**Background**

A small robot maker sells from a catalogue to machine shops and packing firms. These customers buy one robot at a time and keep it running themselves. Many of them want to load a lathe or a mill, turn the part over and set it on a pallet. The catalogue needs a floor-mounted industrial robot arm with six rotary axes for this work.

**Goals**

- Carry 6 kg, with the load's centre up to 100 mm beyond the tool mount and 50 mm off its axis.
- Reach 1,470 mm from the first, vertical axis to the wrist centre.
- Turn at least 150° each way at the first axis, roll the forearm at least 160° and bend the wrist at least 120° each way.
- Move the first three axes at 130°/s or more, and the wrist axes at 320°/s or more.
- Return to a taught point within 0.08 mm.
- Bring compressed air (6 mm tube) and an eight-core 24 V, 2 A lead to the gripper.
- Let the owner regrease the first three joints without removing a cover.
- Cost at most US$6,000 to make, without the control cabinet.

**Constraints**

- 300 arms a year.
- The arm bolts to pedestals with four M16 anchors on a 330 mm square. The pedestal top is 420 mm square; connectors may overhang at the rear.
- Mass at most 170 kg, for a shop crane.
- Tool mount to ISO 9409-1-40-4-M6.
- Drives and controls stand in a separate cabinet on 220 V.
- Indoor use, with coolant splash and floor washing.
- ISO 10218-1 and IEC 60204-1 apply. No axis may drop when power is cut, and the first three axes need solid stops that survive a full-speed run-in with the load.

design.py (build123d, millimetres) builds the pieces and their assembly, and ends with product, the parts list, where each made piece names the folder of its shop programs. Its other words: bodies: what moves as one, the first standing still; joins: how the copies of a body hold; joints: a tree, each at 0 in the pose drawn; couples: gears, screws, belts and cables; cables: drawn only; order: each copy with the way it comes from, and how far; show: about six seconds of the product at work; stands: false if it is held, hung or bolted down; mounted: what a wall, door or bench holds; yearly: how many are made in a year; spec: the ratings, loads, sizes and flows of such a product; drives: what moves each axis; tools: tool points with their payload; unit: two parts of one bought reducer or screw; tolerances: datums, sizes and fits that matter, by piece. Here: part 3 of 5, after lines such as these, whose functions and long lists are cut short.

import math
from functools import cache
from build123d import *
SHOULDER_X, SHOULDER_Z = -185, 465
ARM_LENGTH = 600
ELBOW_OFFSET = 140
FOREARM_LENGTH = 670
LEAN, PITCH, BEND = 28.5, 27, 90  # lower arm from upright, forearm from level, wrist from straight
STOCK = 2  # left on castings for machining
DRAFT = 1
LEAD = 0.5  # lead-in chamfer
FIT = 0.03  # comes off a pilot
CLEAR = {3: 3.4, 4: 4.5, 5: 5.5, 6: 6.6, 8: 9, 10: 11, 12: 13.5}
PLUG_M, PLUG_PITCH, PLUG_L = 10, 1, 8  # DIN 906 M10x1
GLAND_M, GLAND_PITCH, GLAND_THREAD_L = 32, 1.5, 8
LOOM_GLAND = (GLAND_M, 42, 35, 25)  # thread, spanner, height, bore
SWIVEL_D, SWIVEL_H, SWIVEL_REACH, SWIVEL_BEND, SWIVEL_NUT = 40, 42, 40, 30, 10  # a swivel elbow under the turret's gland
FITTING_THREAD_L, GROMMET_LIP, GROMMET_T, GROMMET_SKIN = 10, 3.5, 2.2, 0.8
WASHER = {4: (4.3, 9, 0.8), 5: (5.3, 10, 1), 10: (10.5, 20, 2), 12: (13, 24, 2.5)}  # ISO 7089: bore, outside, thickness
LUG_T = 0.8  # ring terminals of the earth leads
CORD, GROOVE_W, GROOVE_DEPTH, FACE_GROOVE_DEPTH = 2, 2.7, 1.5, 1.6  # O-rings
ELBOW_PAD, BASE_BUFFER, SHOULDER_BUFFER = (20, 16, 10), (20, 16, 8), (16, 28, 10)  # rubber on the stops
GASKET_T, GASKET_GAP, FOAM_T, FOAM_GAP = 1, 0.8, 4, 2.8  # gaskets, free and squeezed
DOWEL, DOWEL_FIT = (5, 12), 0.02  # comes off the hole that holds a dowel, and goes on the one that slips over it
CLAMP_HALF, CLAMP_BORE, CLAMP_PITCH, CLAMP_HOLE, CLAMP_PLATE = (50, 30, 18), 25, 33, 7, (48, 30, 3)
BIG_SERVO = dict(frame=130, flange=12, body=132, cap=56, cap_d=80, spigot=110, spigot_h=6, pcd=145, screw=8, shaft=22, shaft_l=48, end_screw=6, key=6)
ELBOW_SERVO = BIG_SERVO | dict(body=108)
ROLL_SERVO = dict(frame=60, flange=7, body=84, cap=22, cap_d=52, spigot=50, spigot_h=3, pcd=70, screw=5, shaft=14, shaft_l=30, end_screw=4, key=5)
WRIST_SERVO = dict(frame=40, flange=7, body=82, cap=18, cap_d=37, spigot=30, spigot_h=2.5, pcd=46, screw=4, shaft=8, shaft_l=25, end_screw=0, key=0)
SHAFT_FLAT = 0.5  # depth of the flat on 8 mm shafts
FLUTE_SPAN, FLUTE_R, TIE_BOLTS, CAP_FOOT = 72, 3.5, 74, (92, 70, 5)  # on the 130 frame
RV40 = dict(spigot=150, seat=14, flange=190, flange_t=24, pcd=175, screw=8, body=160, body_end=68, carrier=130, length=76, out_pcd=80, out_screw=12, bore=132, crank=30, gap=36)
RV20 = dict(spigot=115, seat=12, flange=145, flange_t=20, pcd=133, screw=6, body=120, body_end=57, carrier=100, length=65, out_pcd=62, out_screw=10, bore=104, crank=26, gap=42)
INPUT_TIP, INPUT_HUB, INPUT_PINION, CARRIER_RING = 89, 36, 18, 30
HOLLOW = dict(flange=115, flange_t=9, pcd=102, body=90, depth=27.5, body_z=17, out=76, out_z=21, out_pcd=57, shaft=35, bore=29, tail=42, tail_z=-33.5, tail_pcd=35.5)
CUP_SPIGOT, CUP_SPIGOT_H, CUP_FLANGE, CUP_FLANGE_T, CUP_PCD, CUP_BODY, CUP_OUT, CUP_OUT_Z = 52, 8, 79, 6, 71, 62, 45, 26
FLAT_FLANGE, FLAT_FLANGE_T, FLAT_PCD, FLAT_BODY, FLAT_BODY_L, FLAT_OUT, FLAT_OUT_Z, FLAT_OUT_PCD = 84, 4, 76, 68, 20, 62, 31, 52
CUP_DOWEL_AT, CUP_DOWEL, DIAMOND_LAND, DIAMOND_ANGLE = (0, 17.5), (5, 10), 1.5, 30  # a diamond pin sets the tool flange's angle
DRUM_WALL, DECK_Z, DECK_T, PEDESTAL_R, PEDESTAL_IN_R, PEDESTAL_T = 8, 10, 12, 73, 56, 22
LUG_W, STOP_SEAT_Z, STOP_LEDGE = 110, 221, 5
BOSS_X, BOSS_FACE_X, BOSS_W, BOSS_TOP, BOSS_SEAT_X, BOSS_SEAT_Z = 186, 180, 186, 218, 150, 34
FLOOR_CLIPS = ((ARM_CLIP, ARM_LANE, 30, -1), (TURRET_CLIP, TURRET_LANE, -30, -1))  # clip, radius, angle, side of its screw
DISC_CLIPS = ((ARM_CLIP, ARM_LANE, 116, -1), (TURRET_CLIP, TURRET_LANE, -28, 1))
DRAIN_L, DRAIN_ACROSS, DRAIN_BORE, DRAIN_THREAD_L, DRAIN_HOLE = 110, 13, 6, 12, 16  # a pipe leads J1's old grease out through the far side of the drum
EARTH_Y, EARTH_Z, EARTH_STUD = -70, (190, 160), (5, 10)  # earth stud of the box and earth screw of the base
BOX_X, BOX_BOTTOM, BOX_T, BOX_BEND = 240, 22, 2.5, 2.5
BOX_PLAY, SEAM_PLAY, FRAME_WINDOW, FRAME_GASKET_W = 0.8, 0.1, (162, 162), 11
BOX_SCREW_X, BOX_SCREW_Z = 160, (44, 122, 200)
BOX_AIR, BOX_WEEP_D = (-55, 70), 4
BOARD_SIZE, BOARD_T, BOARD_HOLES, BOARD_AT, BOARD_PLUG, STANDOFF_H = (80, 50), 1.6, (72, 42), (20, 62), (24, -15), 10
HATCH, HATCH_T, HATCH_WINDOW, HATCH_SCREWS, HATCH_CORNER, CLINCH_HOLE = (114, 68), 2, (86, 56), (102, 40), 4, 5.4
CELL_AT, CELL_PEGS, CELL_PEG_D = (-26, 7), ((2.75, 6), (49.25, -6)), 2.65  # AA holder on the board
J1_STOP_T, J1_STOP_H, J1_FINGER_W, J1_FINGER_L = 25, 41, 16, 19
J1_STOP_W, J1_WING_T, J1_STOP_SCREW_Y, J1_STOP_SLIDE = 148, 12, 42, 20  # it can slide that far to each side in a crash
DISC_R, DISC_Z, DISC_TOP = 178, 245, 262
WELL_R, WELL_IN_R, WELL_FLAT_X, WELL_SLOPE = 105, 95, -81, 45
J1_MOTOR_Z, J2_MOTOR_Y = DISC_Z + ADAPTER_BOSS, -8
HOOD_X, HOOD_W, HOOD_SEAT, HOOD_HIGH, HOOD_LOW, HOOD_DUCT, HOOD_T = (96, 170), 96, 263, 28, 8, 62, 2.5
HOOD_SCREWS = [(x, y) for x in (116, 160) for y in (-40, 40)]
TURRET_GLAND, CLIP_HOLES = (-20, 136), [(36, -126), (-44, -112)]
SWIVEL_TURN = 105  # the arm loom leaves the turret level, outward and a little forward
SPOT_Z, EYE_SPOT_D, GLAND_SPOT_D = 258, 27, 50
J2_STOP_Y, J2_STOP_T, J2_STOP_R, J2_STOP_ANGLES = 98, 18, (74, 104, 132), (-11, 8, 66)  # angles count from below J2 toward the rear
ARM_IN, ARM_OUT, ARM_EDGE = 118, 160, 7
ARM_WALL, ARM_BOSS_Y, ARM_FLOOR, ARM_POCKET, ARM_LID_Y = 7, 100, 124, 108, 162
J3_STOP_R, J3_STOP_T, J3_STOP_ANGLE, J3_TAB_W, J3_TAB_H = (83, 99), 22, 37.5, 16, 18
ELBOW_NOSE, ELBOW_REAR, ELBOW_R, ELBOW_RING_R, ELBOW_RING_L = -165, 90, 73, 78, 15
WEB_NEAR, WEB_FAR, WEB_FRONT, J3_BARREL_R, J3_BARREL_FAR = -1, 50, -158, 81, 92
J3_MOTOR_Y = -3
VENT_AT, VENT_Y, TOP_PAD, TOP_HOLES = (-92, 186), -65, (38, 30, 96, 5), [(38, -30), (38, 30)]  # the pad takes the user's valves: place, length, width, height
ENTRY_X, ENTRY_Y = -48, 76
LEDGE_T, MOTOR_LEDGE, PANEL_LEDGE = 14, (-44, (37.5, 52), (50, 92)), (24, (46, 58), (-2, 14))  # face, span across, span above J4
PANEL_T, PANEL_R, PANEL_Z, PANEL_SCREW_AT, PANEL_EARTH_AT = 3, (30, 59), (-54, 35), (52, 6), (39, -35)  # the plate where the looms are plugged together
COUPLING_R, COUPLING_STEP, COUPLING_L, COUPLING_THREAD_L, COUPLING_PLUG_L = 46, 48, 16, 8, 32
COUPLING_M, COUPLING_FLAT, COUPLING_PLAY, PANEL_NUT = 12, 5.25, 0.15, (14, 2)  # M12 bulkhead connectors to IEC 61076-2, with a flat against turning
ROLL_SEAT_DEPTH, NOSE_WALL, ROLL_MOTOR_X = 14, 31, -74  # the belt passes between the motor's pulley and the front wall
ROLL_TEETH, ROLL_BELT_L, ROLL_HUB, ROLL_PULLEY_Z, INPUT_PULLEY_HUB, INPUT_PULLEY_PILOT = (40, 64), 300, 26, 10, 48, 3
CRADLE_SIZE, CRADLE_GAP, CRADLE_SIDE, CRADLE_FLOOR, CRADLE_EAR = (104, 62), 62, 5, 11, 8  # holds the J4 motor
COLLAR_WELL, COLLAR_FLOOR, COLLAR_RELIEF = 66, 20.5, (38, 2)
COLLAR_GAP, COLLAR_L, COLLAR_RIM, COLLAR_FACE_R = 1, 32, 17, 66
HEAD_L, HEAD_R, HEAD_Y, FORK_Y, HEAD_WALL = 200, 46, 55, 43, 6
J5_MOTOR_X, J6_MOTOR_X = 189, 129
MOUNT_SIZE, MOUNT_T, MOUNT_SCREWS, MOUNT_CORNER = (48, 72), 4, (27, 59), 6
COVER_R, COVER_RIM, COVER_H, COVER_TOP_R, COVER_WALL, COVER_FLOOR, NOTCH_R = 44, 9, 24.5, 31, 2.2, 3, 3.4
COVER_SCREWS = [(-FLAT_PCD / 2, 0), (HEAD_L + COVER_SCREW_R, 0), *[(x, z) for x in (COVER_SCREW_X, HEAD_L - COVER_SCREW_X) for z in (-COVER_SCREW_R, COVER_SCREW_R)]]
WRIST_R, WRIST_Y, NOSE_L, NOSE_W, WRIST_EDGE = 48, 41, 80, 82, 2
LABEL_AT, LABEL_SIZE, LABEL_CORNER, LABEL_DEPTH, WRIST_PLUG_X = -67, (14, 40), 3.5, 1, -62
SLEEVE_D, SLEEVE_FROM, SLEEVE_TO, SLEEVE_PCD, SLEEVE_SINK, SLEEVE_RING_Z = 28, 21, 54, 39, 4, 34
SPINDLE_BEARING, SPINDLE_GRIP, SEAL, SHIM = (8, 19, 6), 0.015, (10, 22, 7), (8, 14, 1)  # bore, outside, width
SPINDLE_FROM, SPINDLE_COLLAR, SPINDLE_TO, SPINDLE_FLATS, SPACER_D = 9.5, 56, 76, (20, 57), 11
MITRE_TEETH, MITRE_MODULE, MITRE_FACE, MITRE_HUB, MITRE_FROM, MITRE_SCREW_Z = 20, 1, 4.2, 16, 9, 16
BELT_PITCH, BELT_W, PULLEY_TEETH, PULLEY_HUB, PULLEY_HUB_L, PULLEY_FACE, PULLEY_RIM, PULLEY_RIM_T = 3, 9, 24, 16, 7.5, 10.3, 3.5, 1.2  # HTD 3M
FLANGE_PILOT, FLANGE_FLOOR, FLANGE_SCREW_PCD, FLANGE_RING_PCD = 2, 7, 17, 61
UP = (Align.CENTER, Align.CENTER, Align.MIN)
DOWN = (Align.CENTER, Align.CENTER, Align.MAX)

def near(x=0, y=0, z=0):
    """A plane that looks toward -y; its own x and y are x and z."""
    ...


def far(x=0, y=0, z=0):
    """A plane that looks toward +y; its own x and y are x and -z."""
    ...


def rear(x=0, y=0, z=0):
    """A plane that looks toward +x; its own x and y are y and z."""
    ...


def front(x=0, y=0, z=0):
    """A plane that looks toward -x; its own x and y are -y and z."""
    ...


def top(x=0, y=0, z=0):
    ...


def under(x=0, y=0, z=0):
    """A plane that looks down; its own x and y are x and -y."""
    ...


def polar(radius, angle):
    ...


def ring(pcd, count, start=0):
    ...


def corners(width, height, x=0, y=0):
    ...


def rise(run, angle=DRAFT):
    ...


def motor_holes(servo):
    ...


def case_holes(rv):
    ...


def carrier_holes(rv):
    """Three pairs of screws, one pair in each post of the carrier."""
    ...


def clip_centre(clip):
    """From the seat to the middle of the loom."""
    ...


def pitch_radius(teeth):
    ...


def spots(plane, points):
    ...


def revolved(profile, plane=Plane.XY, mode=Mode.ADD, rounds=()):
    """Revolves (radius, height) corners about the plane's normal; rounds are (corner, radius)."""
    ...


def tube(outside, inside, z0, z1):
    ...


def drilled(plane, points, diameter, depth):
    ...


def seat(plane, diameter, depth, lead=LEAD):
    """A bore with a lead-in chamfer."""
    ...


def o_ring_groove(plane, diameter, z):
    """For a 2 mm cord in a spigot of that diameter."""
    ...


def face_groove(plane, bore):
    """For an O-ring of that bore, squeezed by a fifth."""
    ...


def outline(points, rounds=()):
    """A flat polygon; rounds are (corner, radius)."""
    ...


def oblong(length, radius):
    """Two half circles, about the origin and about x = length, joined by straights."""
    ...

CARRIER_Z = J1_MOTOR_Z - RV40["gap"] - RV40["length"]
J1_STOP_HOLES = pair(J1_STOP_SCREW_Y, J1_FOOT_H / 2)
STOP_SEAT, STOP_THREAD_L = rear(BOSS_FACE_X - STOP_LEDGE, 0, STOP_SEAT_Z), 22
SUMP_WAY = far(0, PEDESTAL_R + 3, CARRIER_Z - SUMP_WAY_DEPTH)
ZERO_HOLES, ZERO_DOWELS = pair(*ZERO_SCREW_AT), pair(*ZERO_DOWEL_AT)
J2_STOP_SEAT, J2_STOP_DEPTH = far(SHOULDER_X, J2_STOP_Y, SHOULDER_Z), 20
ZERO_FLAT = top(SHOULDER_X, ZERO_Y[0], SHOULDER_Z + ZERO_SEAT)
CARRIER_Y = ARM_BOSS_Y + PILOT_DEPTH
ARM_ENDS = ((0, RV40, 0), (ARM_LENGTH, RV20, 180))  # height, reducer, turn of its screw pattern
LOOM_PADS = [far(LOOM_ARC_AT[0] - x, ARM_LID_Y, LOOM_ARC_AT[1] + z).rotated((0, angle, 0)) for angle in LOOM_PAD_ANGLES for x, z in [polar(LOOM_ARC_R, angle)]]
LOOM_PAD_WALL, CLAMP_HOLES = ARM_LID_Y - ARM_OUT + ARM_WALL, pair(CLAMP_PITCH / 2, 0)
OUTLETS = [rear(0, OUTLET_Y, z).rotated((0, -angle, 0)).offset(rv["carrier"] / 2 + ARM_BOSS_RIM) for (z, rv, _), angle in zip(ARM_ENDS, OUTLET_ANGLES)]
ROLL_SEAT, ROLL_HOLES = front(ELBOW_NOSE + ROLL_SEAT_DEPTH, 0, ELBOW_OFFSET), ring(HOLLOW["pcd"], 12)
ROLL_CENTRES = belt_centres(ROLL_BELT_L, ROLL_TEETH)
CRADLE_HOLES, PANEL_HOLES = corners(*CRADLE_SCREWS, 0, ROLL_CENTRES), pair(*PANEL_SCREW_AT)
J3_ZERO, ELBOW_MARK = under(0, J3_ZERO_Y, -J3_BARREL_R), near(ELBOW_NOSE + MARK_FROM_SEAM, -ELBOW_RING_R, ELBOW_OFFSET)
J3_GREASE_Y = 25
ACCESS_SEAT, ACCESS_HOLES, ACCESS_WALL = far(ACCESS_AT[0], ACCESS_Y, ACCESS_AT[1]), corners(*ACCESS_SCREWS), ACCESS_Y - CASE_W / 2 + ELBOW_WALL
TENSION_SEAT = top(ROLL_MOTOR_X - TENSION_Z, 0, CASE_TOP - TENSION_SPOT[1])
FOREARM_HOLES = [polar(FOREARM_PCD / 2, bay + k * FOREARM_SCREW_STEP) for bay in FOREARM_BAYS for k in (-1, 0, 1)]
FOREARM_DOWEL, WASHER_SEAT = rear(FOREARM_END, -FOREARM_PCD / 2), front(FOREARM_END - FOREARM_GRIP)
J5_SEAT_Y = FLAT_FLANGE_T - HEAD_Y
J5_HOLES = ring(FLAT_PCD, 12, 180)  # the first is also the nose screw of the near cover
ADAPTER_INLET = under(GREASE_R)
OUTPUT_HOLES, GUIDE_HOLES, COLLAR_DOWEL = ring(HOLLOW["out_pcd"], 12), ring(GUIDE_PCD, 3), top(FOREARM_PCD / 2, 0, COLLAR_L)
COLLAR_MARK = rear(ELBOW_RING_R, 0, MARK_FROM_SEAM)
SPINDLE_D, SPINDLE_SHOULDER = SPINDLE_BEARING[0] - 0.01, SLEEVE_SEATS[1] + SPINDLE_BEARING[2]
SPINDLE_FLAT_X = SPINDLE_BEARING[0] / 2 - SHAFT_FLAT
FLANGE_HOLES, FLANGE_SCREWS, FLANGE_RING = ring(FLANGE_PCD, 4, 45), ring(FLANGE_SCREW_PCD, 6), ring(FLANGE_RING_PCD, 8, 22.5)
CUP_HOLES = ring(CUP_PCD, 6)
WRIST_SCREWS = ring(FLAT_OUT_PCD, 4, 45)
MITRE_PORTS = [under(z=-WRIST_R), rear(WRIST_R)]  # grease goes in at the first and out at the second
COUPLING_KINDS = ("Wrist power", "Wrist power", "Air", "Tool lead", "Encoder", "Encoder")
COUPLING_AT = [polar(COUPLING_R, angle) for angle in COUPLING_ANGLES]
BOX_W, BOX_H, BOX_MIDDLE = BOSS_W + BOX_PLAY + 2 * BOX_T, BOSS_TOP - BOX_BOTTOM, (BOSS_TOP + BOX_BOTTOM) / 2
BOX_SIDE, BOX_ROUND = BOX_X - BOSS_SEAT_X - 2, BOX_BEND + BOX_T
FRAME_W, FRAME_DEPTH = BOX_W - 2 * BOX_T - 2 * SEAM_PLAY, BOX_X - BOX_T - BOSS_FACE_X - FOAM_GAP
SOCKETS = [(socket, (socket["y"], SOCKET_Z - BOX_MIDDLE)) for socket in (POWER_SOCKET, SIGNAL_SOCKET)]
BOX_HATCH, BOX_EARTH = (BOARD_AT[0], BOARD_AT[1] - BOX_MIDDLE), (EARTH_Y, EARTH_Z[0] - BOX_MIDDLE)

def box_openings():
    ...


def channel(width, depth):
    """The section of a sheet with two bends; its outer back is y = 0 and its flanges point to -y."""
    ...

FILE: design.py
def make_connector_box():
    """The box's back and sides; the sides reach over the flats of the boss."""
    with BuildPart() as part:
        extrude(near().location * channel(BOX_W, BOX_SIDE), BOX_H / 2, both=True)
        extrude(box_openings(), BOX_T, dir=(0, 0, -1), mode=Mode.SUBTRACT)
        drilled(rear(BOX_W / 2), [(z - BOX_MIDDLE, BOX_SCREW_X - BOX_X) for z in BOX_SCREW_Z], CLEAR[5], BOX_W)
    return part.part


def make_box_frame():
    """The box's top, bottom and open front, welded into it all round; the front bears on the gasket."""
    with BuildPart() as part:
        extrude(rear().location * channel(BOX_H, FRAME_DEPTH), FRAME_W / 2, both=True)
        fillet(part.edges().filter_by(Axis.Y).group_by(Axis.Z)[0], BOX_BEND)
        with BuildSketch():
            RectangleRounded(*FRAME_WINDOW, HATCH_CORNER)
        extrude(amount=-BOX_T, mode=Mode.SUBTRACT)
        drilled(near(0, -BOX_H / 2, -FRAME_DEPTH / 2), [(0, 0)], BOX_WEEP_D, BOX_T)
    return part.part


def make_box_gasket():
    with BuildPart() as part:
        with BuildSketch():
            RectangleRounded(*[side + 2 * FRAME_GASKET_W for side in FRAME_WINDOW], HATCH_CORNER)
            RectangleRounded(*FRAME_WINDOW, HATCH_CORNER, mode=Mode.SUBTRACT)
        extrude(amount=FOAM_T)
    return part.part


def make_hatch_gasket():
    with BuildPart() as part:
        with BuildSketch():
            RectangleRounded(*HATCH, HATCH_CORNER)
            RectangleRounded(*HATCH_WINDOW, HATCH_CORNER, mode=Mode.SUBTRACT)
        extrude(amount=GASKET_T)
        drilled(top(z=GASKET_T), corners(*HATCH_SCREWS), CLEAR[4], GASKET_T)
    return part.part


def make_battery_hatch():
    """Carries the battery board, which comes out with it for a change of cell."""
    with BuildPart() as part:
        with BuildSketch():
            RectangleRounded(*HATCH, HATCH_CORNER)
        extrude(amount=HATCH_T)
        drilled(top(z=HATCH_T), corners(*HATCH_SCREWS), CLEAR[4], HATCH_T)
        drilled(top(z=HATCH_T), corners(*BOARD_HOLES), CLEAR[3], HATCH_T)
    return part.part


def make_battery_board():
    with BuildPart() as part:
        Box(*BOARD_SIZE, BOARD_T, align=UP)
        drilled(top(z=BOARD_T), corners(*BOARD_HOLES), 3.2, BOARD_T)
        drilled(top(*CELL_AT, BOARD_T), CELL_PEGS, CELL_PEG_D, BOARD_T)
    return part.part


# ---- Plastic pieces
def make_cable_hood():
    """Leads the J1 and J2 cables from the drum into the turret's well. Origin: on J1, at its seat."""
    (x0, x1), r = HOOD_X, WELL_R + 1.5
    with BuildPart() as part:
        with BuildSketch():
            with Locations(((x0 + x1) / 2, 0)):
                RectangleRounded(x1 - x0, HOOD_W, 5)
        extrude(amount=HOOD_T)
        extrude(Plane.XZ.location * outline([(x0, 0), (x1, 0), (x1, HOOD_LOW), (WELL_R + 15, HOOD_HIGH), (x0, HOOD_HIGH)], [(2, 4), (3, 15)]), HOOD_DUCT / 2, both=True)
        extrude(Plane.XZ.location * outline([(x0, 0), (x1 - HOOD_T, 0), (x1 - HOOD_T, HOOD_LOW - 2), (WELL_R + 14, HOOD_HIGH - HOOD_T), (x0, HOOD_HIGH - HOOD_T)], [(3, 13)]), HOOD_DUCT / 2 - HOOD_T, both=True, mode=Mode.SUBTRACT)
        Cylinder(r, 3 * HOOD_HIGH, mode=Mode.SUBTRACT)
        drilled(top(z=HOOD_T), HOOD_SCREWS, CLEAR[4], HOOD_T)
    return part.part


def cover_dome(inset=0):
    """The belt cover's outside, or with an inset its hollow."""
    with BuildPart() as dome:
        levels = ((COVER_R - inset, 0), (COVER_R - inset - rise(COVER_RIM, 2), COVER_RIM - 0.4 * inset), (COVER_TOP_R - 0.4 * inset, COVER_H - inset))
        loft([Pos(0, 0, z) * oblong(HEAD_L, r) for r, z in levels], ruled=True)
        fillet(dome.edges().group_by(Axis.Z)[-1], 8 - inset)
    return dome.part


def cover_notches(inset=0):
    """Pockets for the screw heads, open to the rim; with an inset, the walls round them."""
    with BuildPart() as notches:
        for x, y in COVER_SCREWS:
            outward = math.degrees(math.atan2(y, 0 if y else x))
            extrude(Pos(x, y, 0 if inset else COVER_FLOOR) * Rot(0, 0, outward) * oblong(10, NOTCH_R + inset + (0.6 if inset else 0)), COVER_H, dir=(0, 0, 1), taper=-DRAFT)
    return notches.part


def cover_hollow():
    with BuildPart() as hollow:
        add(cover_dome(COVER_WALL))
        add(cover_notches(COVER_WALL - 0.6), mode=Mode.SUBTRACT)
    return hollow.part


def make_belt_cover():
    with BuildPart() as part:
        add(cover_dome())
        add([cover_hollow(), cover_notches()], mode=Mode.SUBTRACT)
        drilled(top(z=COVER_FLOOR), COVER_SCREWS, CLEAR[3], COVER_FLOOR)
    return part.part


# ---- Bought: servo motors. The flange's face is z = 0, the shaft points up, the plugs toward -y.
def servo_levels(servo):
    """Heights of the stator's and the brake's ends, and the radius of their bore."""
    body = servo["body"]
    return (-0.2 * body, -0.64 * body), (-0.7 * body, -0.85 * body), 0.39 * servo["frame"]


def servo_plugs(servo):
    """Where the power lead and the encoder lead leave their plugs, and the plugs' radius."""
    frame, body = servo["frame"], servo["body"]
    if frame > 100:
        return (0, -frame / 2 - 30, 14 - body), (0, -servo["cap_d"] / 2 - 24, 15 - body - servo["cap"]), 14
    return (0, -frame / 2 - 6, -0.6 * body), (0, -frame / 2 - 6, -0.9 * body), 6

def make_servo_frame(servo):
    frame, body, cap, shaft = servo["frame"], servo["body"], servo["cap"], servo["shaft"]
    _, _, bore = servo_levels(servo)
    power, signal, plug = servo_plugs(servo)
    small = not servo["key"]
    with BuildPart() as part:
        with BuildSketch():
            RectangleRounded(frame, frame, 0.05 * frame)
        extrude(amount=-servo["flange"])
        for start, end, inset in ((servo["flange"], 0.2 * body, 0), (0.2 * body, 0.86 * body, 0.012), (0.86 * body, body, 0)):  # end shield, case of the stator and the brake, and rear shield
            with BuildSketch(top(z=-start)):
                Rectangle(frame * (1 - 2 * inset), frame * (1 - 2 * inset))
                with Locations(*ring(servo["pcd"] + 0.1 * frame, 4, 45)):
                    RectangleRounded(0.1 * frame + 1.5 * servo["screw"], 0.1 * frame + 1.5 * servo["screw"], 0.9 * servo["screw"], mode=Mode.SUBTRACT)
                if inset and frame > 100:  # a flute beside each corner
                    with Locations(*corners(frame, FLUTE_SPAN), *corners(FLUTE_SPAN, frame)):
                        Circle(FLUTE_R, mode=Mode.SUBTRACT)
            extrude(amount=start - end)
        r = servo["cap_d"] / 2
        revolved([(0, -body), (r + 1, -body), (r, -body - cap), (0, -body - cap)], rounds=[(2, 0.1 * cap)])
        if frame > 100:  # the cap's foot, and the heads of the tie bolts
            tube(*CAP_FOOT[:2], -body - CAP_FOOT[2], -body)
            for x, y in corners(TIE_BOLTS, TIE_BOLTS):
                add(under(x, y, -body).location * make_cap_screw(5, 5))
        r = (servo["spigot"] - FIT) / 2
        revolved([(0, 0), (r, 0), (r, servo["spigot_h"] - LEAD), (r - LEAD, servo["spigot_h"]), (0, servo["spigot_h"])])
        for x, y, z in (power, signal):  # sockets with their keyed plugs
            with Locations(near(x, -0.25 * frame, z)):
                Box(2.3 * plug, 2 * plug, -y - 0.25 * frame - (plug if plug > 10 else -4), align=UP)
                if plug > 10:
                    Cylinder(0.8 * plug, -y - 0.25 * frame + 10, align=UP)
                    with Locations((0, 0, -y - 0.25 * frame)):  # lock ring
                        Cylinder(0.92 * plug, plug)
        drilled(top(z=-0.15 * body), [(0, 0)], 2 * bore, 0.72 * body)
        drilled(top(z=-body), [(0, 0)], 0.85 * servo["cap_d"], 0.88 * cap)
        for z in (-0.04 * body, -0.87 * body):  # bearing seats
            drilled(top(z=z), [(0, 0)], 2.2 * shaft, 0.11 * body)
        drilled(top(z=servo["spigot_h"]), [(0, 0)], shaft + 1, body + servo["spigot_h"])
        drilled(top(), motor_holes(servo), servo["screw"] if small else CLEAR[servo["screw"]], servo["flange"])
    return part.part


def make_servo_stator(servo):
    (z0, z1), _, bore = servo_levels(servo)
    end = 0.04 * servo["body"]
    with BuildPart() as part:
        tube(2 * bore, 1.12 * bore + 1, z1, z0)
        tube(1.85 * bore, 1.3 * bore, z1 - end, z0 + end)  # winding heads
    return part.part


def make_servo_brake(servo):
    _, (z0, z1), bore = servo_levels(servo)
    with BuildPart() as part:
        tube(2 * bore, servo["shaft"] + 1, z1, (z0 + 2 * z1) / 3 + 0.04 * servo["body"])  # coil and springs
        tube(1.6 * bore, servo["shaft"] + 1, z1, z0)  # armature and friction disc
    return part.part


def make_servo_bearings(servo):
    with BuildPart() as part:
        for z in (-0.04, -0.87):
            tube(2.2 * servo["shaft"], servo["shaft"] + 0.06, (z - 0.11) * servo["body"], z * servo["body"])
    return part.part


def make_servo_encoder(servo):
    body, cap = servo["body"], servo["cap"]
    with BuildPart() as part:
        tube(0.6 * servo["cap_d"], servo["shaft"] + 1, -body - 0.5 * cap, -body)
        with Locations((0, 0, -body - 0.5 * cap)):  # its board
            Cylinder(0.38 * servo["cap_d"], 1.6, align=DOWN)
    return part.part


def key_rib(servo, z0, z1, play=0):
    """A parallel key to DIN 6885, or with play its way in a hub."""
    with Locations((0, 0, z0)):
        Box(servo["shaft"] / 2 + 0.4 * servo["key"] + 5 * play, servo["key"] + play, z1 - z0, align=(Align.MIN, Align.CENTER, Align.MIN), mode=Mode.SUBTRACT if play else Mode.ADD)


def make_servo_rotor(servo):
    (z0, z1), _, bore = servo_levels(servo)
    r, end = (servo["shaft"] - 0.01) / 2, servo["shaft_l"]
    tail = -servo["body"] - 0.4 * servo["cap"]
    with BuildPart() as part:
        revolved([(0, tail), (r, tail), (r, z1), (0.56 * bore, z1), (0.56 * bore, z0), (r, z0), (r, end - LEAD), (r - LEAD, end), (0, end)])
        if servo["key"]:
            key_rib(servo, 0.62 * end, end - 2)
            drilled(top(z=end), [(0, 0)], servo["end_screw"], 3 * servo["end_screw"])
        else:
            with Locations((r - SHAFT_FLAT, 0, 5)):
                Box(5, 10, end, align=(Align.MIN, Align.CENTER, Align.MIN), mode=Mode.SUBTRACT)
    return part.part


# ---- Bought: cycloidal reducers. z = 0 at the motor's side, the output above. Teeth are left undrawn.
def rv_levels(rv):
    """Heights of the room for the two discs, and of the planets."""
    planets = INPUT_TIP - rv["gap"]
    return (0.28 * rv["length"], planets - 9), (planets - 8, planets)


def make_rv_case(rv):
    spigot, flange, body, bore = (rv["spigot"] - FIT) / 2, rv["flange"] / 2, rv["body"] / 2, rv["bore"] / 2
    low, high = rv["seat"], rv["seat"] + rv["flange_t"]
    (z0, z1), _ = rv_levels(rv)
    with BuildPart() as part:
        revolved([(bore, 0), (spigot - 1, 0), (spigot, 1), (spigot, low), (flange, low), (flange, high), (body, high), (body, rv["body_end"] - 1), (body - 1, rv["body_end"]), (bore, rv["body_end"]),
                  (bore, z1), (bore - 5, z1), (bore - 5, z0), (bore, z0)])
        o_ring_groove(top(), rv["spigot"], low / 2)
        drilled(top(z=high), case_holes(rv), CLEAR[rv["screw"]], rv["flange_t"])
    return part.part


def rv_cranks(rv):
    return ring(2 * rv["crank"], 3, 30)


def make_rv_carrier(rv):
    (z0, z1), (p0, p1) = rv_levels(rv)
    r, head, end = rv["bore"] / 2 - 8, (rv["carrier"] - FIT) / 2, rv["length"]
    with BuildPart() as part:
        tube(2 * r, INPUT_HUB + 2, 3, z0)
        with spots(top(z=z0), ring(rv["out_pcd"], 3, 90)):
            Cylinder(0.13 * rv["out_pcd"], z1 - z0, align=UP)
        revolved([(0, z1), (r, z1), (r, end - 11), (head, end - 11), (head, end - LEAD), (head - LEAD, end), (0, end)])
        drilled(top(z=end), [(0, 0)], INPUT_PINION + 6, end - z1)
        drilled(top(z=p1 + LEAD), rv_cranks(rv), 2 * rv["crank"] - INPUT_PINION, p1 - p0 + 1)
        drilled(top(z=p0), rv_cranks(rv), 10, p0)
        drilled(top(z=end), carrier_holes(rv), rv["out_screw"], end - p1 - 1)
        face_groove(top(z=end), CARRIER_RING)
    return part.part


def make_rv_gear_train(rv):
    """Three planets on their crankshafts, and the two cycloid discs."""
    (z0, z1), (p0, p1) = rv_levels(rv)
    with BuildPart() as part:
        for z in (z0 + LEAD, (z0 + z1) / 2 + LEAD):
            tube(rv["bore"] - 11, INPUT_HUB + 3, z, z + (z1 - z0) / 2 - 1)
        drilled(top(z=z1), ring(rv["out_pcd"], 3, 90), 0.26 * rv["out_pcd"] + 3, z1 - z0)
        with spots(top(z=4), rv_cranks(rv)):
            Cylinder(5, p0 - 4, align=UP)
        with spots(top(z=p0), rv_cranks(rv)):
            Cylinder(rv["crank"] - INPUT_PINION / 2 - LEAD, p1 - p0, align=UP)
    return part.part


def make_rv_bearings(rv):
    """The pair of angular contact bearings."""
    (z0, z1), _ = rv_levels(rv)
    with BuildPart() as part:
        for low, high in ((z0 - 14, z0 - 0.1), (z1 + 0.1, z1 + 14)):
            tube(rv["bore"] - 0.06, rv["bore"] - 16, low, high)
    return part.part


def make_input_gear():
    """Comes with the reducer, bored for the motor; z = 0 at the motor's face."""
    hub, pinion, end = INPUT_HUB / 2, INPUT_PINION / 2, BIG_SERVO["shaft_l"]
    with BuildPart() as part:
        revolved([(0, 10), (hub, 10), (hub, end + 4), (pinion, end + 10), (pinion, INPUT_TIP), (0, INPUT_TIP)])
        seat(under(z=10), BIG_SERVO["shaft"], end - 10)
        key_rib(BIG_SERVO, 10, end, 0.03)
        drilled(top(z=INPUT_TIP), [(0, 0)], CLEAR[6], INPUT_TIP - end)
    return part.part


# ---- Bought: strain wave reducers. The seat is z = 0, the output above.
TAIL_HOLES, OUTPUT_THREAD_L, TAIL_THREAD_L, CUP_THREAD_L = ring(HOLLOW["tail_pcd"], 6), 6, 4.5, 11


def make_hollow_housing():
    """Sealed and greased for life, with the circular spline and the crossed roller bearing's outer ring."""
    body, flange, out, bore, low, high = (HOLLOW["body"] - FIT) / 2, HOLLOW["flange"] / 2, HOLLOW["out"] / 2 + 0.45, HOLLOW["shaft"] / 2 + 0.45, -HOLLOW["depth"], HOLLOW["body_z"]
    with BuildPart() as part:
        revolved([(bore, low), (body - 1, low), (body, low + 1), (body, 0), (flange, 0), (flange, HOLLOW["flange_t"]), (body, HOLLOW["flange_t"]), (body, high - 1), (body - 1, high), (out, high), (out, 2), (bore, 2)])
        drilled(top(z=HOLLOW["flange_t"]), ROLL_HOLES, CLEAR[4], HOLLOW["flange_t"])
    return part.part


def make_hollow_output():
    r, bore, end = (HOLLOW["out"] - FIT) / 2, HOLLOW["shaft"] / 2 + 0.45, HOLLOW["out_z"]
    with BuildPart() as part:
        revolved([(bore, 2.3), (r, 2.3), (r, end - LEAD), (r - LEAD, end), (bore, end)])
        drilled(top(z=end), OUTPUT_HOLES, 4, OUTPUT_THREAD_L)
    return part.part


def make_hollow_input():
    with BuildPart() as part:
        tube(HOLLOW["shaft"], HOLLOW["bore"], HOLLOW["tail_z"], HOLLOW["out_z"] + 1)
        tube(HOLLOW["tail"] - FIT, HOLLOW["bore"], HOLLOW["tail_z"], -HOLLOW["depth"] - 0.4)
        drilled(under(z=HOLLOW["tail_z"]), TAIL_HOLES, 3, TAIL_THREAD_L)
    return part.part


def make_cup_housing():
    spigot, flange, body, bore = (CUP_SPIGOT - FIT) / 2, CUP_FLANGE / 2, CUP_BODY / 2, CUP_OUT / 2 + 0.05
    with BuildPart() as part:
        revolved([(bore, -CUP_SPIGOT_H), (spigot - LEAD, -CUP_SPIGOT_H), (spigot, LEAD - CUP_SPIGOT_H), (spigot, 0), (flange, 0), (flange, CUP_FLANGE_T), (body, CUP_FLANGE_T),
                  (body, CUP_OUT_Z - 5), (body - 1, CUP_OUT_Z - 4), (bore, CUP_OUT_Z - 4)])
        o_ring_groove(top(), CUP_SPIGOT, -CUP_SPIGOT_H / 2)
        drilled(top(z=CUP_FLANGE_T), CUP_HOLES, CLEAR[4], CUP_FLANGE_T)
    return part.part


def make_cup_output():
    """Flexspline and output, on a crossed roller bearing."""
    r = (CUP_OUT - FIT) / 2
    with BuildPart() as part:
        revolved([(r - 1, -7), (r, -7), (r, CUP_OUT_Z - LEAD), (r - LEAD, CUP_OUT_Z), (0, CUP_OUT_Z), (0, 13), (r - 1, 13)])
        drilled(top(z=CUP_OUT_Z), FLANGE_SCREWS, 4, CUP_THREAD_L)
        drilled(top(z=CUP_OUT_Z), [CUP_DOWEL_AT], CUP_DOWEL[0] + DOWEL_FIT, CUP_DOWEL[1] / 2 + 1)
    return part.part


WAVE_R = CUP_OUT / 2 - 1.3


def make_flange_wave_generator():
    low, end = SPINDLE_FLATS[1] + 1 - NOSE_L, SPINDLE_TO - NOSE_L
    with BuildPart() as part:
        revolved([(0, low), (8, low), (8, -6), (WAVE_R, -6), (WAVE_R, 1), (0, 1)])
        with BuildSketch(top(z=low)):  # D bore
            Circle(SPINDLE_BEARING[0] / 2)
            with Locations((SPINDLE_FLAT_X + 0.02, 0)):
                Rectangle(5, 10, align=(Align.MIN, Align.CENTER), mode=Mode.SUBTRACT)
        extrude(amount=end - low, mode=Mode.SUBTRACT)
        drilled(top(z=1), [(0, 0)], CLEAR[3], 1 - end)
    return part.part


FLAT_INPUT_END = SPINDLE_TO + J5_SEAT_Y


def make_flat_housing():
    body, flange = (FLAT_BODY - FIT) / 2, FLAT_FLANGE / 2
    with BuildPart() as part:
        revolved([(4.05, -FLAT_FLANGE_T), (flange, -FLAT_FLANGE_T), (flange, 0), (body, 0), (body, FLAT_BODY_L - LEAD), (body - LEAD, FLAT_BODY_L), (26.05, FLAT_BODY_L), (26.05, 3), (4.05, 3)])
        drilled(top(), J5_HOLES, CLEAR[3], FLAT_FLANGE_T)
    return part.part


def make_flat_output():
    r, head = (FLAT_OUT - FIT) / 2, FLAT_BODY_L + 0.1
    with BuildPart() as part:
        revolved([(25, 4), (26, 4), (26, head), (r, head), (r, FLAT_OUT_Z - LEAD), (r - LEAD, FLAT_OUT_Z), (0, FLAT_OUT_Z), (0, 15), (25, 15)])
        drilled(top(z=FLAT_OUT_Z), WRIST_SCREWS, 5, 9)
    return part.part


def make_flat_input():
    r = SPINDLE_D / 2
    with BuildPart() as part:
        revolved([(0, -FLAT_INPUT_END), (r - LEAD, -FLAT_INPUT_END), (r, LEAD - FLAT_INPUT_END), (r, 5), (24.7, 5), (24.7, 12), (0, 12)])
        with Locations((SPINDLE_FLAT_X, 0, -FLAT_FLANGE_T - 1)):
            Box(5, 10, 30, align=(Align.MIN, Align.CENTER, Align.MAX), mode=Mode.SUBTRACT)
    return part.part


# ---- Bought: belts, pulleys, mitre gears. A mitre gear's z counts from the wrist centre.
PULLEY_SCREW_Z, PULLEY_GROOVE = PULLEY_HUB_L / 2, (2, 1.84, 1.28, 0.88)  # mouth, floor, depth, corner
PULLEY_RIMS = PULLEY_FACE + 2 * PULLEY_RIM_T
PULLEY_L, BELT_Z = PULLEY_HUB_L + PULLEY_RIMS, PULLEY_HUB_L + (PULLEY_RIMS - BELT_W) / 2
INPUT_PULLEY_SEAT = ROLL_MOTOR_X - ROLL_PULLEY_Z - PULLEY_HUB_L - ROLL_SEAT.origin.X + HOLLOW["tail_z"]
BELT_BACK, BELT_LAND, BELT_TOOTH = 0.8, 0.38, ((0.35, 1.1), (0.75, 0.7), (0.9, 0))  # half a tooth: along, deep


def toothed_rim(teeth, z):
    """A pulley's teeth between their two flanges, from z upward."""
    tip = pitch_radius(teeth) - BELT_LAND
    mouth, floor, depth, corner = PULLEY_GROOVE
    groove = outline([(0.3, mouth / 2), (-depth, floor / 2), (-depth, -floor / 2), (0.3, -mouth / 2)], [(1, corner), (2, corner)])
    with BuildSketch(mode=Mode.PRIVATE) as section:
        Circle(tip)
        with PolarLocations(tip, teeth):
            add(groove, mode=Mode.SUBTRACT)
    extrude(Pos(0, 0, z + PULLEY_RIM_T) * section.sketch, PULLEY_FACE, dir=(0, 0, 1))
    with Locations((0, 0, z), (0, 0, z + PULLEY_RIMS - PULLEY_RIM_T)):
        Cylinder(round(2 * pitch_radius(teeth) + PULLEY_RIM) / 2, PULLEY_RIM_T, align=UP)


def make_pulley(teeth, hub, servo):
    """Bored for that motor's shaft, with two set screws; its hub's end is z = 0."""
    with BuildPart() as part:
        toothed_rim(teeth, PULLEY_HUB_L)
        Cylinder(hub / 2, PULLEY_HUB_L, align=UP)
        drilled(top(z=PULLEY_L), [(0, 0)], servo["shaft"], PULLEY_L)
        if servo["key"]:
            key_rib(servo, 0, PULLEY_L, 0.03)
        for turn in set_screw_turns(servo):
            drilled(rear(z=PULLEY_SCREW_Z).rotated((0, 0, turn)).offset(hub / 2), [(0, 0)], 4.06, hub / 2)
    return part.part


def set_screw_turns(servo):
    return (90, 180) if servo["key"] else (0, 90)


def make_input_pulley():
    """Sits on the tail of the J4 reducer's hollow shaft; the screws' side is z = 0."""
    length = INPUT_PULLEY_SEAT + INPUT_PULLEY_PILOT
    with BuildPart() as part:
        toothed_rim(ROLL_TEETH[1], 0)
        Cylinder(INPUT_PULLEY_HUB / 2, length, align=UP)
        seat(top(z=length), HOLLOW["tail"], INPUT_PULLEY_PILOT)
        drilled(top(z=length), [(0, 0)], HOLLOW["bore"], length)
        drilled(top(z=length), TAIL_HOLES, CLEAR[3], length)
    return part.part


def make_belt(centres, teeth=(PULLEY_TEETH, PULLEY_TEETH)):
    """Round one pulley at the origin and one at x = centres."""
    small, large = map(pitch_radius, teeth)
    slope = math.degrees(math.asin((large - small) / centres))
    wrap, run = small * math.radians(90 - slope), polar(centres, slope)[0]
    half = wrap + run + large * math.radians(90 + slope)

    def at(s, depth):
        """The point s along the pitch line, either way from the first pulley's back, and depth inside it."""
        s = (s + half) % (2 * half) - half
        side, s = math.copysign(1, s), abs(s)
        if s < wrap + run:
            x, y, _ = Vector(polar(small - depth, 180 - math.degrees(min(s, wrap) / small))) + polar(max(s - wrap, 0), slope)
        else:
            x, y = polar(large - depth, math.degrees((half - s) / large))
            x += centres
        return x, side * y

    tooth = [(-u, depth) for u, depth in BELT_TOOTH[::-1]] + list(BELT_TOOTH)
    with BuildPart() as part:
        with BuildSketch():
            with BuildLine():
                ThreePointArc(*[at(s, -BELT_BACK) for s in (-wrap, 0, wrap)])
                ThreePointArc(*[at(s, -BELT_BACK) for s in (wrap + run, half, -wrap - run)])
                for side in (-1, 1):
                    Line(at(side * wrap, -BELT_BACK), at(side * (wrap + run), -BELT_BACK))
            make_face()
            Polygon(*[at(k * BELT_PITCH + u, BELT_LAND + depth) for k in range(round(2 * half / BELT_PITCH)) for u, depth in tooth][::-1], align=None, mode=Mode.SUBTRACT)
        extrude(amount=BELT_W)
    return part.part


def make_mitre_gear():
    """Straight bevel teeth toward an apex at the origin."""
    cone = MITRE_TEETH * MITRE_MODULE / 2 * math.sqrt(2)
    inner = 1 - MITRE_FACE / cone
    flank = ((-1.4, 0.92), (-0.5, 0.87), (0, 0.73), (0.5, 0.54), (1, 0.3))  # height over the pitch cone, half thickness

    def on_cone(height, share=1):
        return share * (cone + height) / math.sqrt(2), share * (cone - height) / math.sqrt(2)

    section = [(h, side * t) for side in (1, -1) for h, t in flank[::side]]
    with BuildPart() as tooth:
        loft([Face(Wire.make_polygon([(on_cone(h, share)[0], share * t, on_cone(h, share)[1]) for h, t in section])) for share in (0.998, inner + 0.002)], ruled=True)
    heel, toe, back = on_cone(-1.25), on_cone(-1.25, inner), SLEEVE_FROM - SHIM[2]
    with BuildPart() as part:
        revolved([(0, MITRE_FROM), (on_cone(-2.5, inner)[0], MITRE_FROM), toe, heel, (MITRE_HUB / 2, heel[1] + 1.2), (MITRE_HUB / 2, back), (0, back)])
        with PolarLocations(0, MITRE_TEETH):
            add(tooth.part)
        drilled(top(z=SLEEVE_FROM), [(0, 0)], SPINDLE_BEARING[0], SLEEVE_FROM)
        drilled(rear(MITRE_HUB / 2, 0, MITRE_SCREW_Z), [(0, 0)], 4, MITRE_HUB / 2)
    return part.part


# ---- Bought: standard parts
CAP_HEAD = {3: (5.5, 2.5), 4: (7, 3), 5: (8.5, 4), 6: (10, 5), 8: (13, 6), 10: (16, 8), 12: (18, 10)}  # ISO 4762: head, key
BUTTON_HEAD = {4: (7.6, 2.2, 2.5), 5: (9.5, 2.75, 3)}  # ISO 7380: head, height, key


def hexagon(plane, across, height, mode=Mode.ADD):
    with BuildSketch(mode=Mode.PRIVATE) as shape:
        RegularPolygon(across / 2, 6, major_radius=False)
    extrude(plane.location * shape.sketch, height, dir=plane.z_dir, mode=mode)


@cache
def make_cap_screw(size, length):
    head, key = CAP_HEAD[size]
    with BuildPart() as part:
        revolved([(0, -length), (size / 2 - 0.4, -length), (size / 2, 0.4 - length), (size / 2, 0), (head / 2, 0), (head / 2, 0.9 * size), (head / 2 - 0.1 * size, size), (0, size)])
        hexagon(under(z=size), key, 0.55 * size, Mode.SUBTRACT)
    return part.part


@cache
def make_button_screw(size, length):
    head, height, key = BUTTON_HEAD[size]
    with BuildPart() as part:
        revolved([(0, -length), (size / 2, -length), (size / 2, 0), (head / 2, 0), (head / 2, 0.35 * height), (0.3 * head, height), (0, height)])
        hexagon(under(z=height), key, 0.6 * height, Mode.SUBTRACT)
    return part.part


def make_socket_plug(size, length, key):
    """A set screw or a taper plug; its outer face is z = 0."""
    with BuildPart() as part:
        Cylinder(size / 2, length, align=DOWN)
        hexagon(under(), key, length / 2, Mode.SUBTRACT)
    return part.part


def make_nut(size, across, height):
    with BuildPart() as part:
        hexagon(top(), across, height)
        drilled(top(z=height), [(0, 0)], size, height)
    return part.part


def make_dowel(diameter, length):
    with BuildPart() as part:
        Cylinder(diameter / 2, length, align=UP)
        chamfer(part.edges().filter_by(GeomType.CIRCLE), LEAD)
    return part.part


def make_diamond_pin(diameter, length):
    """Its lower half is pressed in; the upper half bears only on two lands, toward +x and -x."""
    r, land = diameter / 2, DIAMOND_LAND / 2
    flank = land + rise(r, DIAMOND_ANGLE)
    with BuildPart() as part:
        add(make_dowel(diameter, length))
        for side in (-1, 1):
            relief = outline([(-r, side * land), (0, side * flank), (r, side * land), (r, side * diameter), (-r, side * diameter)])
            extrude(top(z=length / 2).location * relief, length / 2, dir=(0, 0, 1), mode=Mode.SUBTRACT)
    return part.part


def make_bearing_ring(bearing, outer):
    """The inner ring, or the outer one with its balls and seals."""
    bore, outside, width = bearing
    a, b = bore / 2 + 0.16 * (outside - bore), outside / 2 - 0.12 * (outside - bore)
    with BuildPart() as part:
        if outer:
            revolved([(a + 0.05, 0.4), (b, 0.4), (b, 0), (outside / 2, 0), (outside / 2, width), (b, width), (b, width - 0.4), (a + 0.05, width - 0.4)])
        else:
            tube(2 * a, bore, 0, width)
    return part.part


def make_lip_seal():
    bore, outside, width = SEAL
    r, o = bore / 2, outside / 2
    with BuildPart() as part:
        revolved([(o, 0), (o, width), (o - 2, width), (o - 2, 2), (r + 3, 2), (r + 3, width - 1), (r - 0.05, width - 2), (r + 1, 0)])
    return part.part


def make_o_ring(bore):
    with BuildPart() as part:
        Torus((bore + CORD) / 2, CORD / 2)
    return part.part


def make_washer(bore, outside, thickness):
    with BuildPart() as part:
        tube(outside, bore, 0, thickness)
    return part.part


def make_drain_pipe():
    """A hexagon extension with a plug's thread at each end; its shoulder is z = 0."""
    with BuildPart() as part:
        hexagon(top(), DRAIN_ACROSS, DRAIN_L)
        Cylinder(PLUG_M / 2, DRAIN_THREAD_L, align=DOWN)
        drilled(top(z=DRAIN_L), [(0, 0)], DRAIN_BORE, DRAIN_L + DRAIN_THREAD_L)
        drilled(top(z=DRAIN_L), [(0, 0)], PLUG_M, PLUG_L + 2)
    return part.part


def make_clinch_nut():
    with BuildPart() as part:
        tube(7.9, 4, 0, 2)
        tube(CLINCH_HOLE, 4, -0.9, 0)
    return part.part


def make_clinch_stud():
    """It is clinched into the bare sheet before the coat, and masked; its head lies flush in the sheet's far face, at z = 0."""
    size, length = EARTH_STUD
    with BuildPart() as part:
        Cylinder(size / 2, length, align=UP)
        chamfer(part.edges().sort_by(Axis.Z)[-1], 0.6)
    return part.part


LUG_L, LUG_WIRE_Z = 17.8, 2


def make_ring_terminal():
    """Its lead leaves along +x."""
    with BuildPart() as part:
        Cylinder(4.75, LUG_T, align=UP)
        Box(8, 3.4, LUG_T, align=(Align.MIN, Align.CENTER, Align.MIN))
        with Locations(rear(LUG_L, 0, LUG_WIRE_Z)):
            Cylinder(2.45, 10.5, align=DOWN)
        drilled(rear(LUG_L, 0, LUG_WIRE_Z), [(0, 0)], 4, 6.5)
        drilled(top(z=LUG_T), [(0, 0)], WASHER[5][0], LUG_T)
    return part.part


def make_grommet(hole, bore, wall, leads):
    """A blind grommet whose skin is pierced for its leads. The panel's outer face is z = 0."""
    r, lip, back, rim, skin = hole / 2, hole / 2 + GROMMET_LIP, -wall - GROMMET_T, 0.4 * GROMMET_T, GROMMET_T - GROMMET_SKIN
    with BuildPart() as part:
        revolved([(lip, GROMMET_T), (lip, 0), (r, 0), (r, -wall), (lip, -wall), (lip, back), (bore / 2, back), (bore / 2, skin), (0, skin), (0, GROMMET_T)], rounds=[*[(corner, rim) for corner in (0, 1, 4, 5)], (6, rim / 2)])
        for diameter, x in leads:
            drilled(top(z=GROMMET_T), [(x, 0)], diameter, GROMMET_SKIN)
    return part.part


def make_cable_gland(thread, spanner, height, bore):
    dome = 0.48 * spanner
    with BuildPart() as part:
        revolved([(0, -GLAND_THREAD_L), (thread / 2, -GLAND_THREAD_L), (thread / 2, 0), (dome, 0), (dome, height), (0, height)], rounds=[(4, 4)])
        hexagon(top(), spanner, 0.24 * height)
        hexagon(top(z=0.28 * height), spanner, 0.36 * height)
        drilled(top(z=height), [(0, 0)], bore, height + GLAND_THREAD_L)
    return part.part


def make_swivel_elbow():
    """Its nipple screws in at z = 0 and its nut locks it at any angle; the gland's end looks toward +x."""
    thread, spanner, _, bore = LOOM_GLAND
    with BuildPart() as part:
        hexagon(top(), spanner, SWIVEL_NUT)
        Cylinder(thread / 2, GLAND_THREAD_L, align=DOWN)
        drilled(top(z=SWIVEL_NUT), [(0, 0)], bore, SWIVEL_NUT + GLAND_THREAD_L)
        with BuildLine(Plane.XZ):
            FilletPolyline((0, SWIVEL_NUT), (0, SWIVEL_H), (SWIVEL_REACH, SWIVEL_H), radius=SWIVEL_BEND)
        with BuildSketch(top(z=SWIVEL_NUT)):
            Circle(SWIVEL_D / 2)
            Circle(bore / 2, mode=Mode.SUBTRACT)
        sweep()
        drilled(rear(SWIVEL_REACH, 0, SWIVEL_H), [(0, 0)], thread, GLAND_THREAD_L + 1)
    return part.part


def clip_foot(clip):
    return 2 * clip["strap"] + 0.2


def make_clip_band(clip):
    """The strap of a P-clip round a loom that runs along y; its legs point to +x."""
    t, end = clip["strap"], clip["reach"] + clip["width"] / 2
    r, bend, upper = clip_centre(clip) - t / 2, 1.5 + t / 2, clip_foot(clip) - t / 2
    fall = math.degrees(math.asin((r + t / 2 - upper - bend) / (r + bend)))
    knee = polar(r + bend, fall)[0]
    with BuildPart() as part:
        with BuildLine(Plane.XZ) as path:
            Line((end, t / 2), (0, t / 2))
            CenterArc((0, r + t / 2), r, -90, -270 - fall)
            CenterArc((knee, upper + bend), bend, 180 - fall, 90 + fall)
            Line((knee, upper), (end, upper))
        with BuildSketch(front(end, 0, t / 2)):
            Rectangle(clip["width"], t)
        sweep(path=path.line)
        drilled(top(z=clip_foot(clip)), [(clip["reach"], 0)], clip["screw"] + 0.35, clip_foot(clip))
        fillet(part.edges().filter_by(Axis.Z).group_by(Axis.X)[-1], 0.4 * clip["width"])
    return part.part


def make_clip_liner(clip):
    """A rubber channel that grips the strap's edges."""
    width, t = clip["width"], clip["strap"]
    with BuildPart() as part:
        with BuildSketch(Plane.YZ) as section:
            with Locations((0, t + clip["liner"])):
                Rectangle(width + 2.4, t + clip["liner"] + 0.8, align=(Align.CENTER, Align.MAX))
            with Locations((0, t / 2)):
                Rectangle(width + 0.1, t + 0.1, mode=Mode.SUBTRACT)
            with Locations((0, -0.5)):
                Rectangle(width - 4, 1.2, mode=Mode.SUBTRACT)
        extrude(amount=clip["run"])
        revolve(section.sketch, Axis((0, 0, clip_centre(clip)), (0, 1, 0)), clip["arc"])
        split(bisect_by=Plane.XY)
    return part.part


def make_clamp_half():
    """The loom runs along y through the origin."""
    with BuildPart() as part:
        with BuildSketch():
            RectangleRounded(*CLAMP_HALF[:2], 3)
        extrude(amount=CLAMP_HALF[2])
        for plane in (near(y=-CLAMP_HALF[1] / 2), far(y=CLAMP_HALF[1] / 2)):
            seat(plane, CLAMP_BORE, CLAMP_HALF[1] / 2)
        drilled(top(z=CLAMP_HALF[2]), CLAMP_HOLES, CLAMP_HOLE, CLAMP_HALF[2])
    return part.part


def make_clamp_plate():
    with BuildPart() as part:
        with BuildSketch():
            RectangleRounded(*CLAMP_PLATE[:2], 3)
        extrude(amount=CLAMP_PLATE[2])
        drilled(top(z=CLAMP_PLATE[2]), CLAMP_HOLES, CLAMP_HOLE, CLAMP_PLATE[2])
    return part.part


def make_eye_bolt():
    """DIN 580 M10."""
    with BuildPart() as part:
        revolved([(0, -17), (5, -17), (5, 0), (12.5, 0), (12.5, 3), (6, 8), (0, 8)])
        with Locations(near(z=22.5)):
            Torus(17.5, 5)
    return part.part


SOCKET_FLANGE_T = 5


def socket_flange(socket, thickness):
    with BuildSketch(mode=Mode.PRIVATE) as shape:
        RectangleRounded(socket["holes"][0] + 11, socket["holes"][1] + 10, 4)
        with Locations(*corners(*socket["holes"])):
            Circle(CLEAR[4] / 2, mode=Mode.SUBTRACT)
    extrude(shape.sketch, thickness, dir=(0, 0, 1))


def make_heavy_socket(socket):
    """A bulkhead housing with its insert and the studs of its locking lever."""
    width, length = socket["cut"]
    with BuildPart() as part:
        socket_flange(socket, SOCKET_FLANGE_T)
        with BuildSketch():
            RectangleRounded(width + 6, length + 6, 5)
        extrude(amount=27)
        Box(width - 3, length - 4, 18, align=DOWN)
        with Locations((0, 0, 27)):
            Box(width - 2, length - 2, 8, align=DOWN, mode=Mode.SUBTRACT)
        with Locations(rear(z=16)):
            Cylinder(3, width + 16)
        with Locations((0, 0, 19)):
            with GridLocations(4, 8, 6, length // 8 - 1):
                Cylinder(1, 6, align=DOWN, mode=Mode.SUBTRACT)
    return part.part


def make_socket_gasket(socket):
    """Comes with the housing."""
    with BuildPart() as part:
        socket_flange(socket, GASKET_T)
        Box(*socket["cut"], GASKET_T, align=UP, mode=Mode.SUBTRACT)
    return part.part


PLUG_Z = PANEL_T + PANEL_NUT[1] + 1


def make_coupling_socket():
    """Ends a lead of the arm loom; its shoulder is z = 0, and its thread goes through the plate and a panel nut."""
    r, end = COUPLING_M / 2, PLUG_Z + COUPLING_THREAD_L
    with BuildPart() as part:
        revolved([(0, -COUPLING_L), (r, -COUPLING_L), (r, -3), (r + 2, -3), (r + 2, 0), (r, 0), (r, end), (0, end)])
        with Locations((COUPLING_FLAT, 0)):
            Box(r, 2 * r, end, align=(Align.MIN, Align.CENTER, Align.MIN), mode=Mode.SUBTRACT)
    return part.part


def make_coupling_plug():
    r, lock = COUPLING_M / 2 + 1, COUPLING_THREAD_L + 4
    with BuildPart() as part:
        revolved([(0, 0), (r + 1, 0), (r + 1, lock), (r, lock), (r, 0.7 * COUPLING_PLUG_L), (0.6 * r, COUPLING_PLUG_L), (0, COUPLING_PLUG_L)], top(z=PLUG_Z))
        drilled(under(z=PLUG_Z), [(0, 0)], COUPLING_M, COUPLING_THREAD_L)
    return part.part


def make_round_fitting(size, across, height, bore):
    """A bulkhead socket or air union; its thread points down."""
    with BuildPart() as part:
        revolved([(0, -FITTING_THREAD_L), (size / 2, -FITTING_THREAD_L), (size / 2, 0), (across / 2 - 0.5, 0), (across / 2 - 0.5, height), (0, height)], rounds=[(4, 1.5)])
        hexagon(top(), across, 4)
        drilled(top(z=height), [(0, 0)], bore, height + FITTING_THREAD_L)
    return part.part


# ---- Where the links and the drives stand
WORLD = Location()
ARM = Pos(SHOULDER_X, 0, SHOULDER_Z) * Rot(0, LEAN, 0)
ELBOW = ARM * Pos(0, 0, ARM_LENGTH) * Rot(0, PITCH - LEAN, 0)
FORE = ELBOW * Pos(-FOREARM_LENGTH, 0, ELBOW_OFFSET)
WRIST = FORE * Rot(0, -BEND, 0)
FLIP = Rot(180, 0, 0)


def lift(frame, z, turn=0):
    return frame * Pos(0, 0, z) * Rot(0, 0, turn)


def on(frame, points, z=0, flip=False):
    """Places at the points of a frame; flipped ones look the other way."""
    return [frame * Pos(x, y, z) * (FLIP if flip else WORLD) for x, y in points]


MOTOR = {
    1: under(z=J1_MOTOR_Z).location * Rot(0, 0, 90),
    2: far(SHOULDER_X, J2_MOTOR_Y, SHOULDER_Z).location * Rot(0, 0, 180),
    3: ELBOW * far(y=J3_MOTOR_Y).location * Rot(0, 0, 180),
    4: ELBOW * front(ROLL_MOTOR_X, 0, ELBOW_OFFSET + ROLL_CENTRES).location,
    5: FORE * near(J5_MOTOR_X, MOUNT_T - HEAD_Y).location * Rot(0, 0, 90),
    6: FORE * far(J6_MOTOR_X, HEAD_Y - MOUNT_T).location * Rot(0, 0, 90),
}
SERVO = {1: BIG_SERVO, 2: BIG_SERVO, 3: ELBOW_SERVO, 4: ROLL_SERVO, 5: WRIST_SERVO, 6: WRIST_SERVO}
RV = {1: RV40, 2: RV40, 3: RV20}
CASE = {k: lift(MOTOR[k], rv["gap"]) for k, rv in RV.items()}
CARRIER = {1: lift(CASE[1], 0, 90), 2: ARM * far(y=CARRIER_Y - RV40["length"]).location, 3: ARM * far(0, CARRIER_Y - RV20["length"], ARM_LENGTH).location * Rot(0, 0, 180)}
ADAPTER = [MOTOR[1], lift(MOTOR[2], 0, 180)]
BOX, BOX_FRAME = rear(BOX_X, 0, BOX_MIDDLE).location, front(BOSS_FACE_X + FOAM_GAP, 0, BOX_MIDDLE).location
SOCKET_AT = on(BOX, [centre for _, centre in SOCKETS], GASKET_GAP)
HATCH_AT = BOX * Pos(*BOX_HATCH, GASKET_GAP)
BOARD = lift(HATCH_AT, -STANDOFF_H) * FLIP
J1_STOP, J2_STOP, J3_STOP = STOP_SEAT.location, J2_STOP_SEAT.location, ARM * near(0, ARM_IN, ARM_LENGTH).location
J1_STOP_WASHERS = on(J1_STOP, J1_STOP_HOLES, J1_WING_T)
ZERO = ZERO_FLAT.location
HOOD = Pos(0, 0, HOOD_SEAT)
LIDS = [ARM * far(0, ARM_LID_Y + GASKET_GAP, z).location for z, _, _ in ARM_ENDS]

LOOM_CLAMPS = [ARM * pad.offset(CLAMP_HALF[2]).location for pad in LOOM_PADS]
CLAMP_PLATES = [lift(clamp, CLAMP_HALF[2]) for clamp in LOOM_CLAMPS]
ROLL = ELBOW * rear(z=ELBOW_OFFSET).location  # z runs back along J4 from above J3
ROLL_UNIT = ELBOW * ROLL_SEAT.location
ROLL_PULLEY, INPUT_PULLEY = lift(MOTOR[4], ROLL_PULLEY_Z), lift(ROLL_UNIT, HOLLOW["tail_z"] - INPUT_PULLEY_SEAT)
CRADLE_WASHERS = on(ROLL, CRADLE_HOLES, MOTOR_LEDGE[0] + CRADLE_EAR)
TENSION_WASHER, ACCESS = ELBOW * TENSION_SEAT.location, ELBOW * ACCESS_SEAT.offset(GASKET_GAP).location
PANEL = lift(ROLL, PANEL_LEDGE[0])
COUPLINGS = {kind: on(PANEL, [point for point, name in zip(COUPLING_AT, COUPLING_KINDS) if name == kind]) for kind in COUPLING_KINDS}
BULKHEADS = [place for kind, places in COUPLINGS.items() if kind != "Air" for place in places]
REAR = lift(ROLL, ELBOW_REAR + GASKET_GAP)
COLLAR = ELBOW * front(ELBOW_NOSE - COLLAR_GAP, 0, ELBOW_OFFSET).location
MARKS = [ELBOW * ELBOW_MARK.location, COLLAR * COLLAR_MARK.location]
GUIDE = lift(COLLAR, COLLAR_FLOOR)
FOREARM_WASHERS = [FORE * front(WASHER_SEAT.origin.X, y, z).location for y, z in FOREARM_HOLES]
FLAT = FORE * far(y=J5_SEAT_Y).location
SIDES = [FORE * near().location, FORE * far().location]
MOUNT = [side * Pos(x, 0, HEAD_Y - MOUNT_T) for side, x in zip(SIDES, (J5_MOTOR_X, J6_MOTOR_X))]
NOSE = WRIST * front().location
SLEEVES = [WRIST * far().location, lift(NOSE, 0, 45)]
SPINDLES = [SIDES[1], lift(NOSE, 0, 180 / MITRE_TEETH)]
MITRE_WASHERS = [lift(spindle, MITRE_FROM) * FLIP for spindle in SPINDLES]
PULLEYS = [lift(frame, SPINDLE_COLLAR) for k, side in zip((5, 6), SIDES) for frame in (lift(MOTOR[k], MOUNT_T - HEAD_Y), side)]
NOSE_CUP = lift(NOSE, NOSE_L)
FLANGE = lift(NOSE_CUP, CUP_OUT_Z - FLANGE_PILOT)
COVERS = [lift(side, HEAD_Y + GASKET_GAP) for side in SIDES]
PADS = {"Base buffer": [J1_STOP * Pos(0, J1_STOP_H - 1 - BASE_BUFFER[1] / 2, (J1_STOP_T + STOP_LEDGE) / 2) * Rot(0, 90 * s, 0) * Pos(0, 0, J1_FINGER_W / 2) for s in (-1, 1)],
        "Shoulder buffer": [J2_STOP * Rot(0, 0, -angle) * Pos(0, J2_STOP_R[0] + SHOULDER_BUFFER[1] / 2, J2_STOP_T / 2) * Rot(0, 90 * s, 0) for s, angle in zip((-1, 1), J2_STOP_ANGLES[::2])],
        "Stop pad": [J3_STOP * Rot(0, 0, s * J3_STOP_ANGLE) * Pos(0, -sum(J3_STOP_R) / 2, J3_STOP_T / 2) * Rot(0, 90 * s, 0) for s in (-1, 1)]}
DOWELS = [*on(ZERO, ZERO_DOWELS), COLLAR * COLLAR_DOWEL.location]
PLUGS = [under(z=CARRIER_Z - PEDESTAL_T - STOCK).location, SUMP_WAY.offset(DRAIN_L).location, ELBOW * rear(J3_BARREL_R - 2, J3_GREASE_Y, -10).location,
         ELBOW * near(VENT_AT[0], VENT_Y, VENT_AT[1]).location, WRIST * Pos(WRIST_PLUG_X, 0, NOSE_W / 2)]
PORTS = [*[adapter * ADAPTER_INLET.location for adapter in ADAPTER], *[link * port.offset(-1).location for link, ports in ((ARM, OUTLETS), (WRIST, MITRE_PORTS)) for port in ports]]
SWIVEL = Pos(*TURRET_GLAND, SPOT_Z) * Rot(0, 0, SWIVEL_TURN)
GLANDS = [SWIVEL * rear(SWIVEL_REACH, 0, SWIVEL_H).location, ELBOW * far(ENTRY_X, ENTRY_Y, ELBOW_OFFSET).location]
ARM_CLIPS, TURRET_CLIPS = [[Pos(*polar(radius, angle), z) * Rot(0, 0, angle + 180 * (side < 0)) * turn for (_, radius, angle, side), z, turn in ((floor, DECK_Z + DECK_T, WORLD), (disc, DISC_Z, FLIP))]
                           for floor, disc in zip(FLOOR_CLIPS, DISC_CLIPS)]
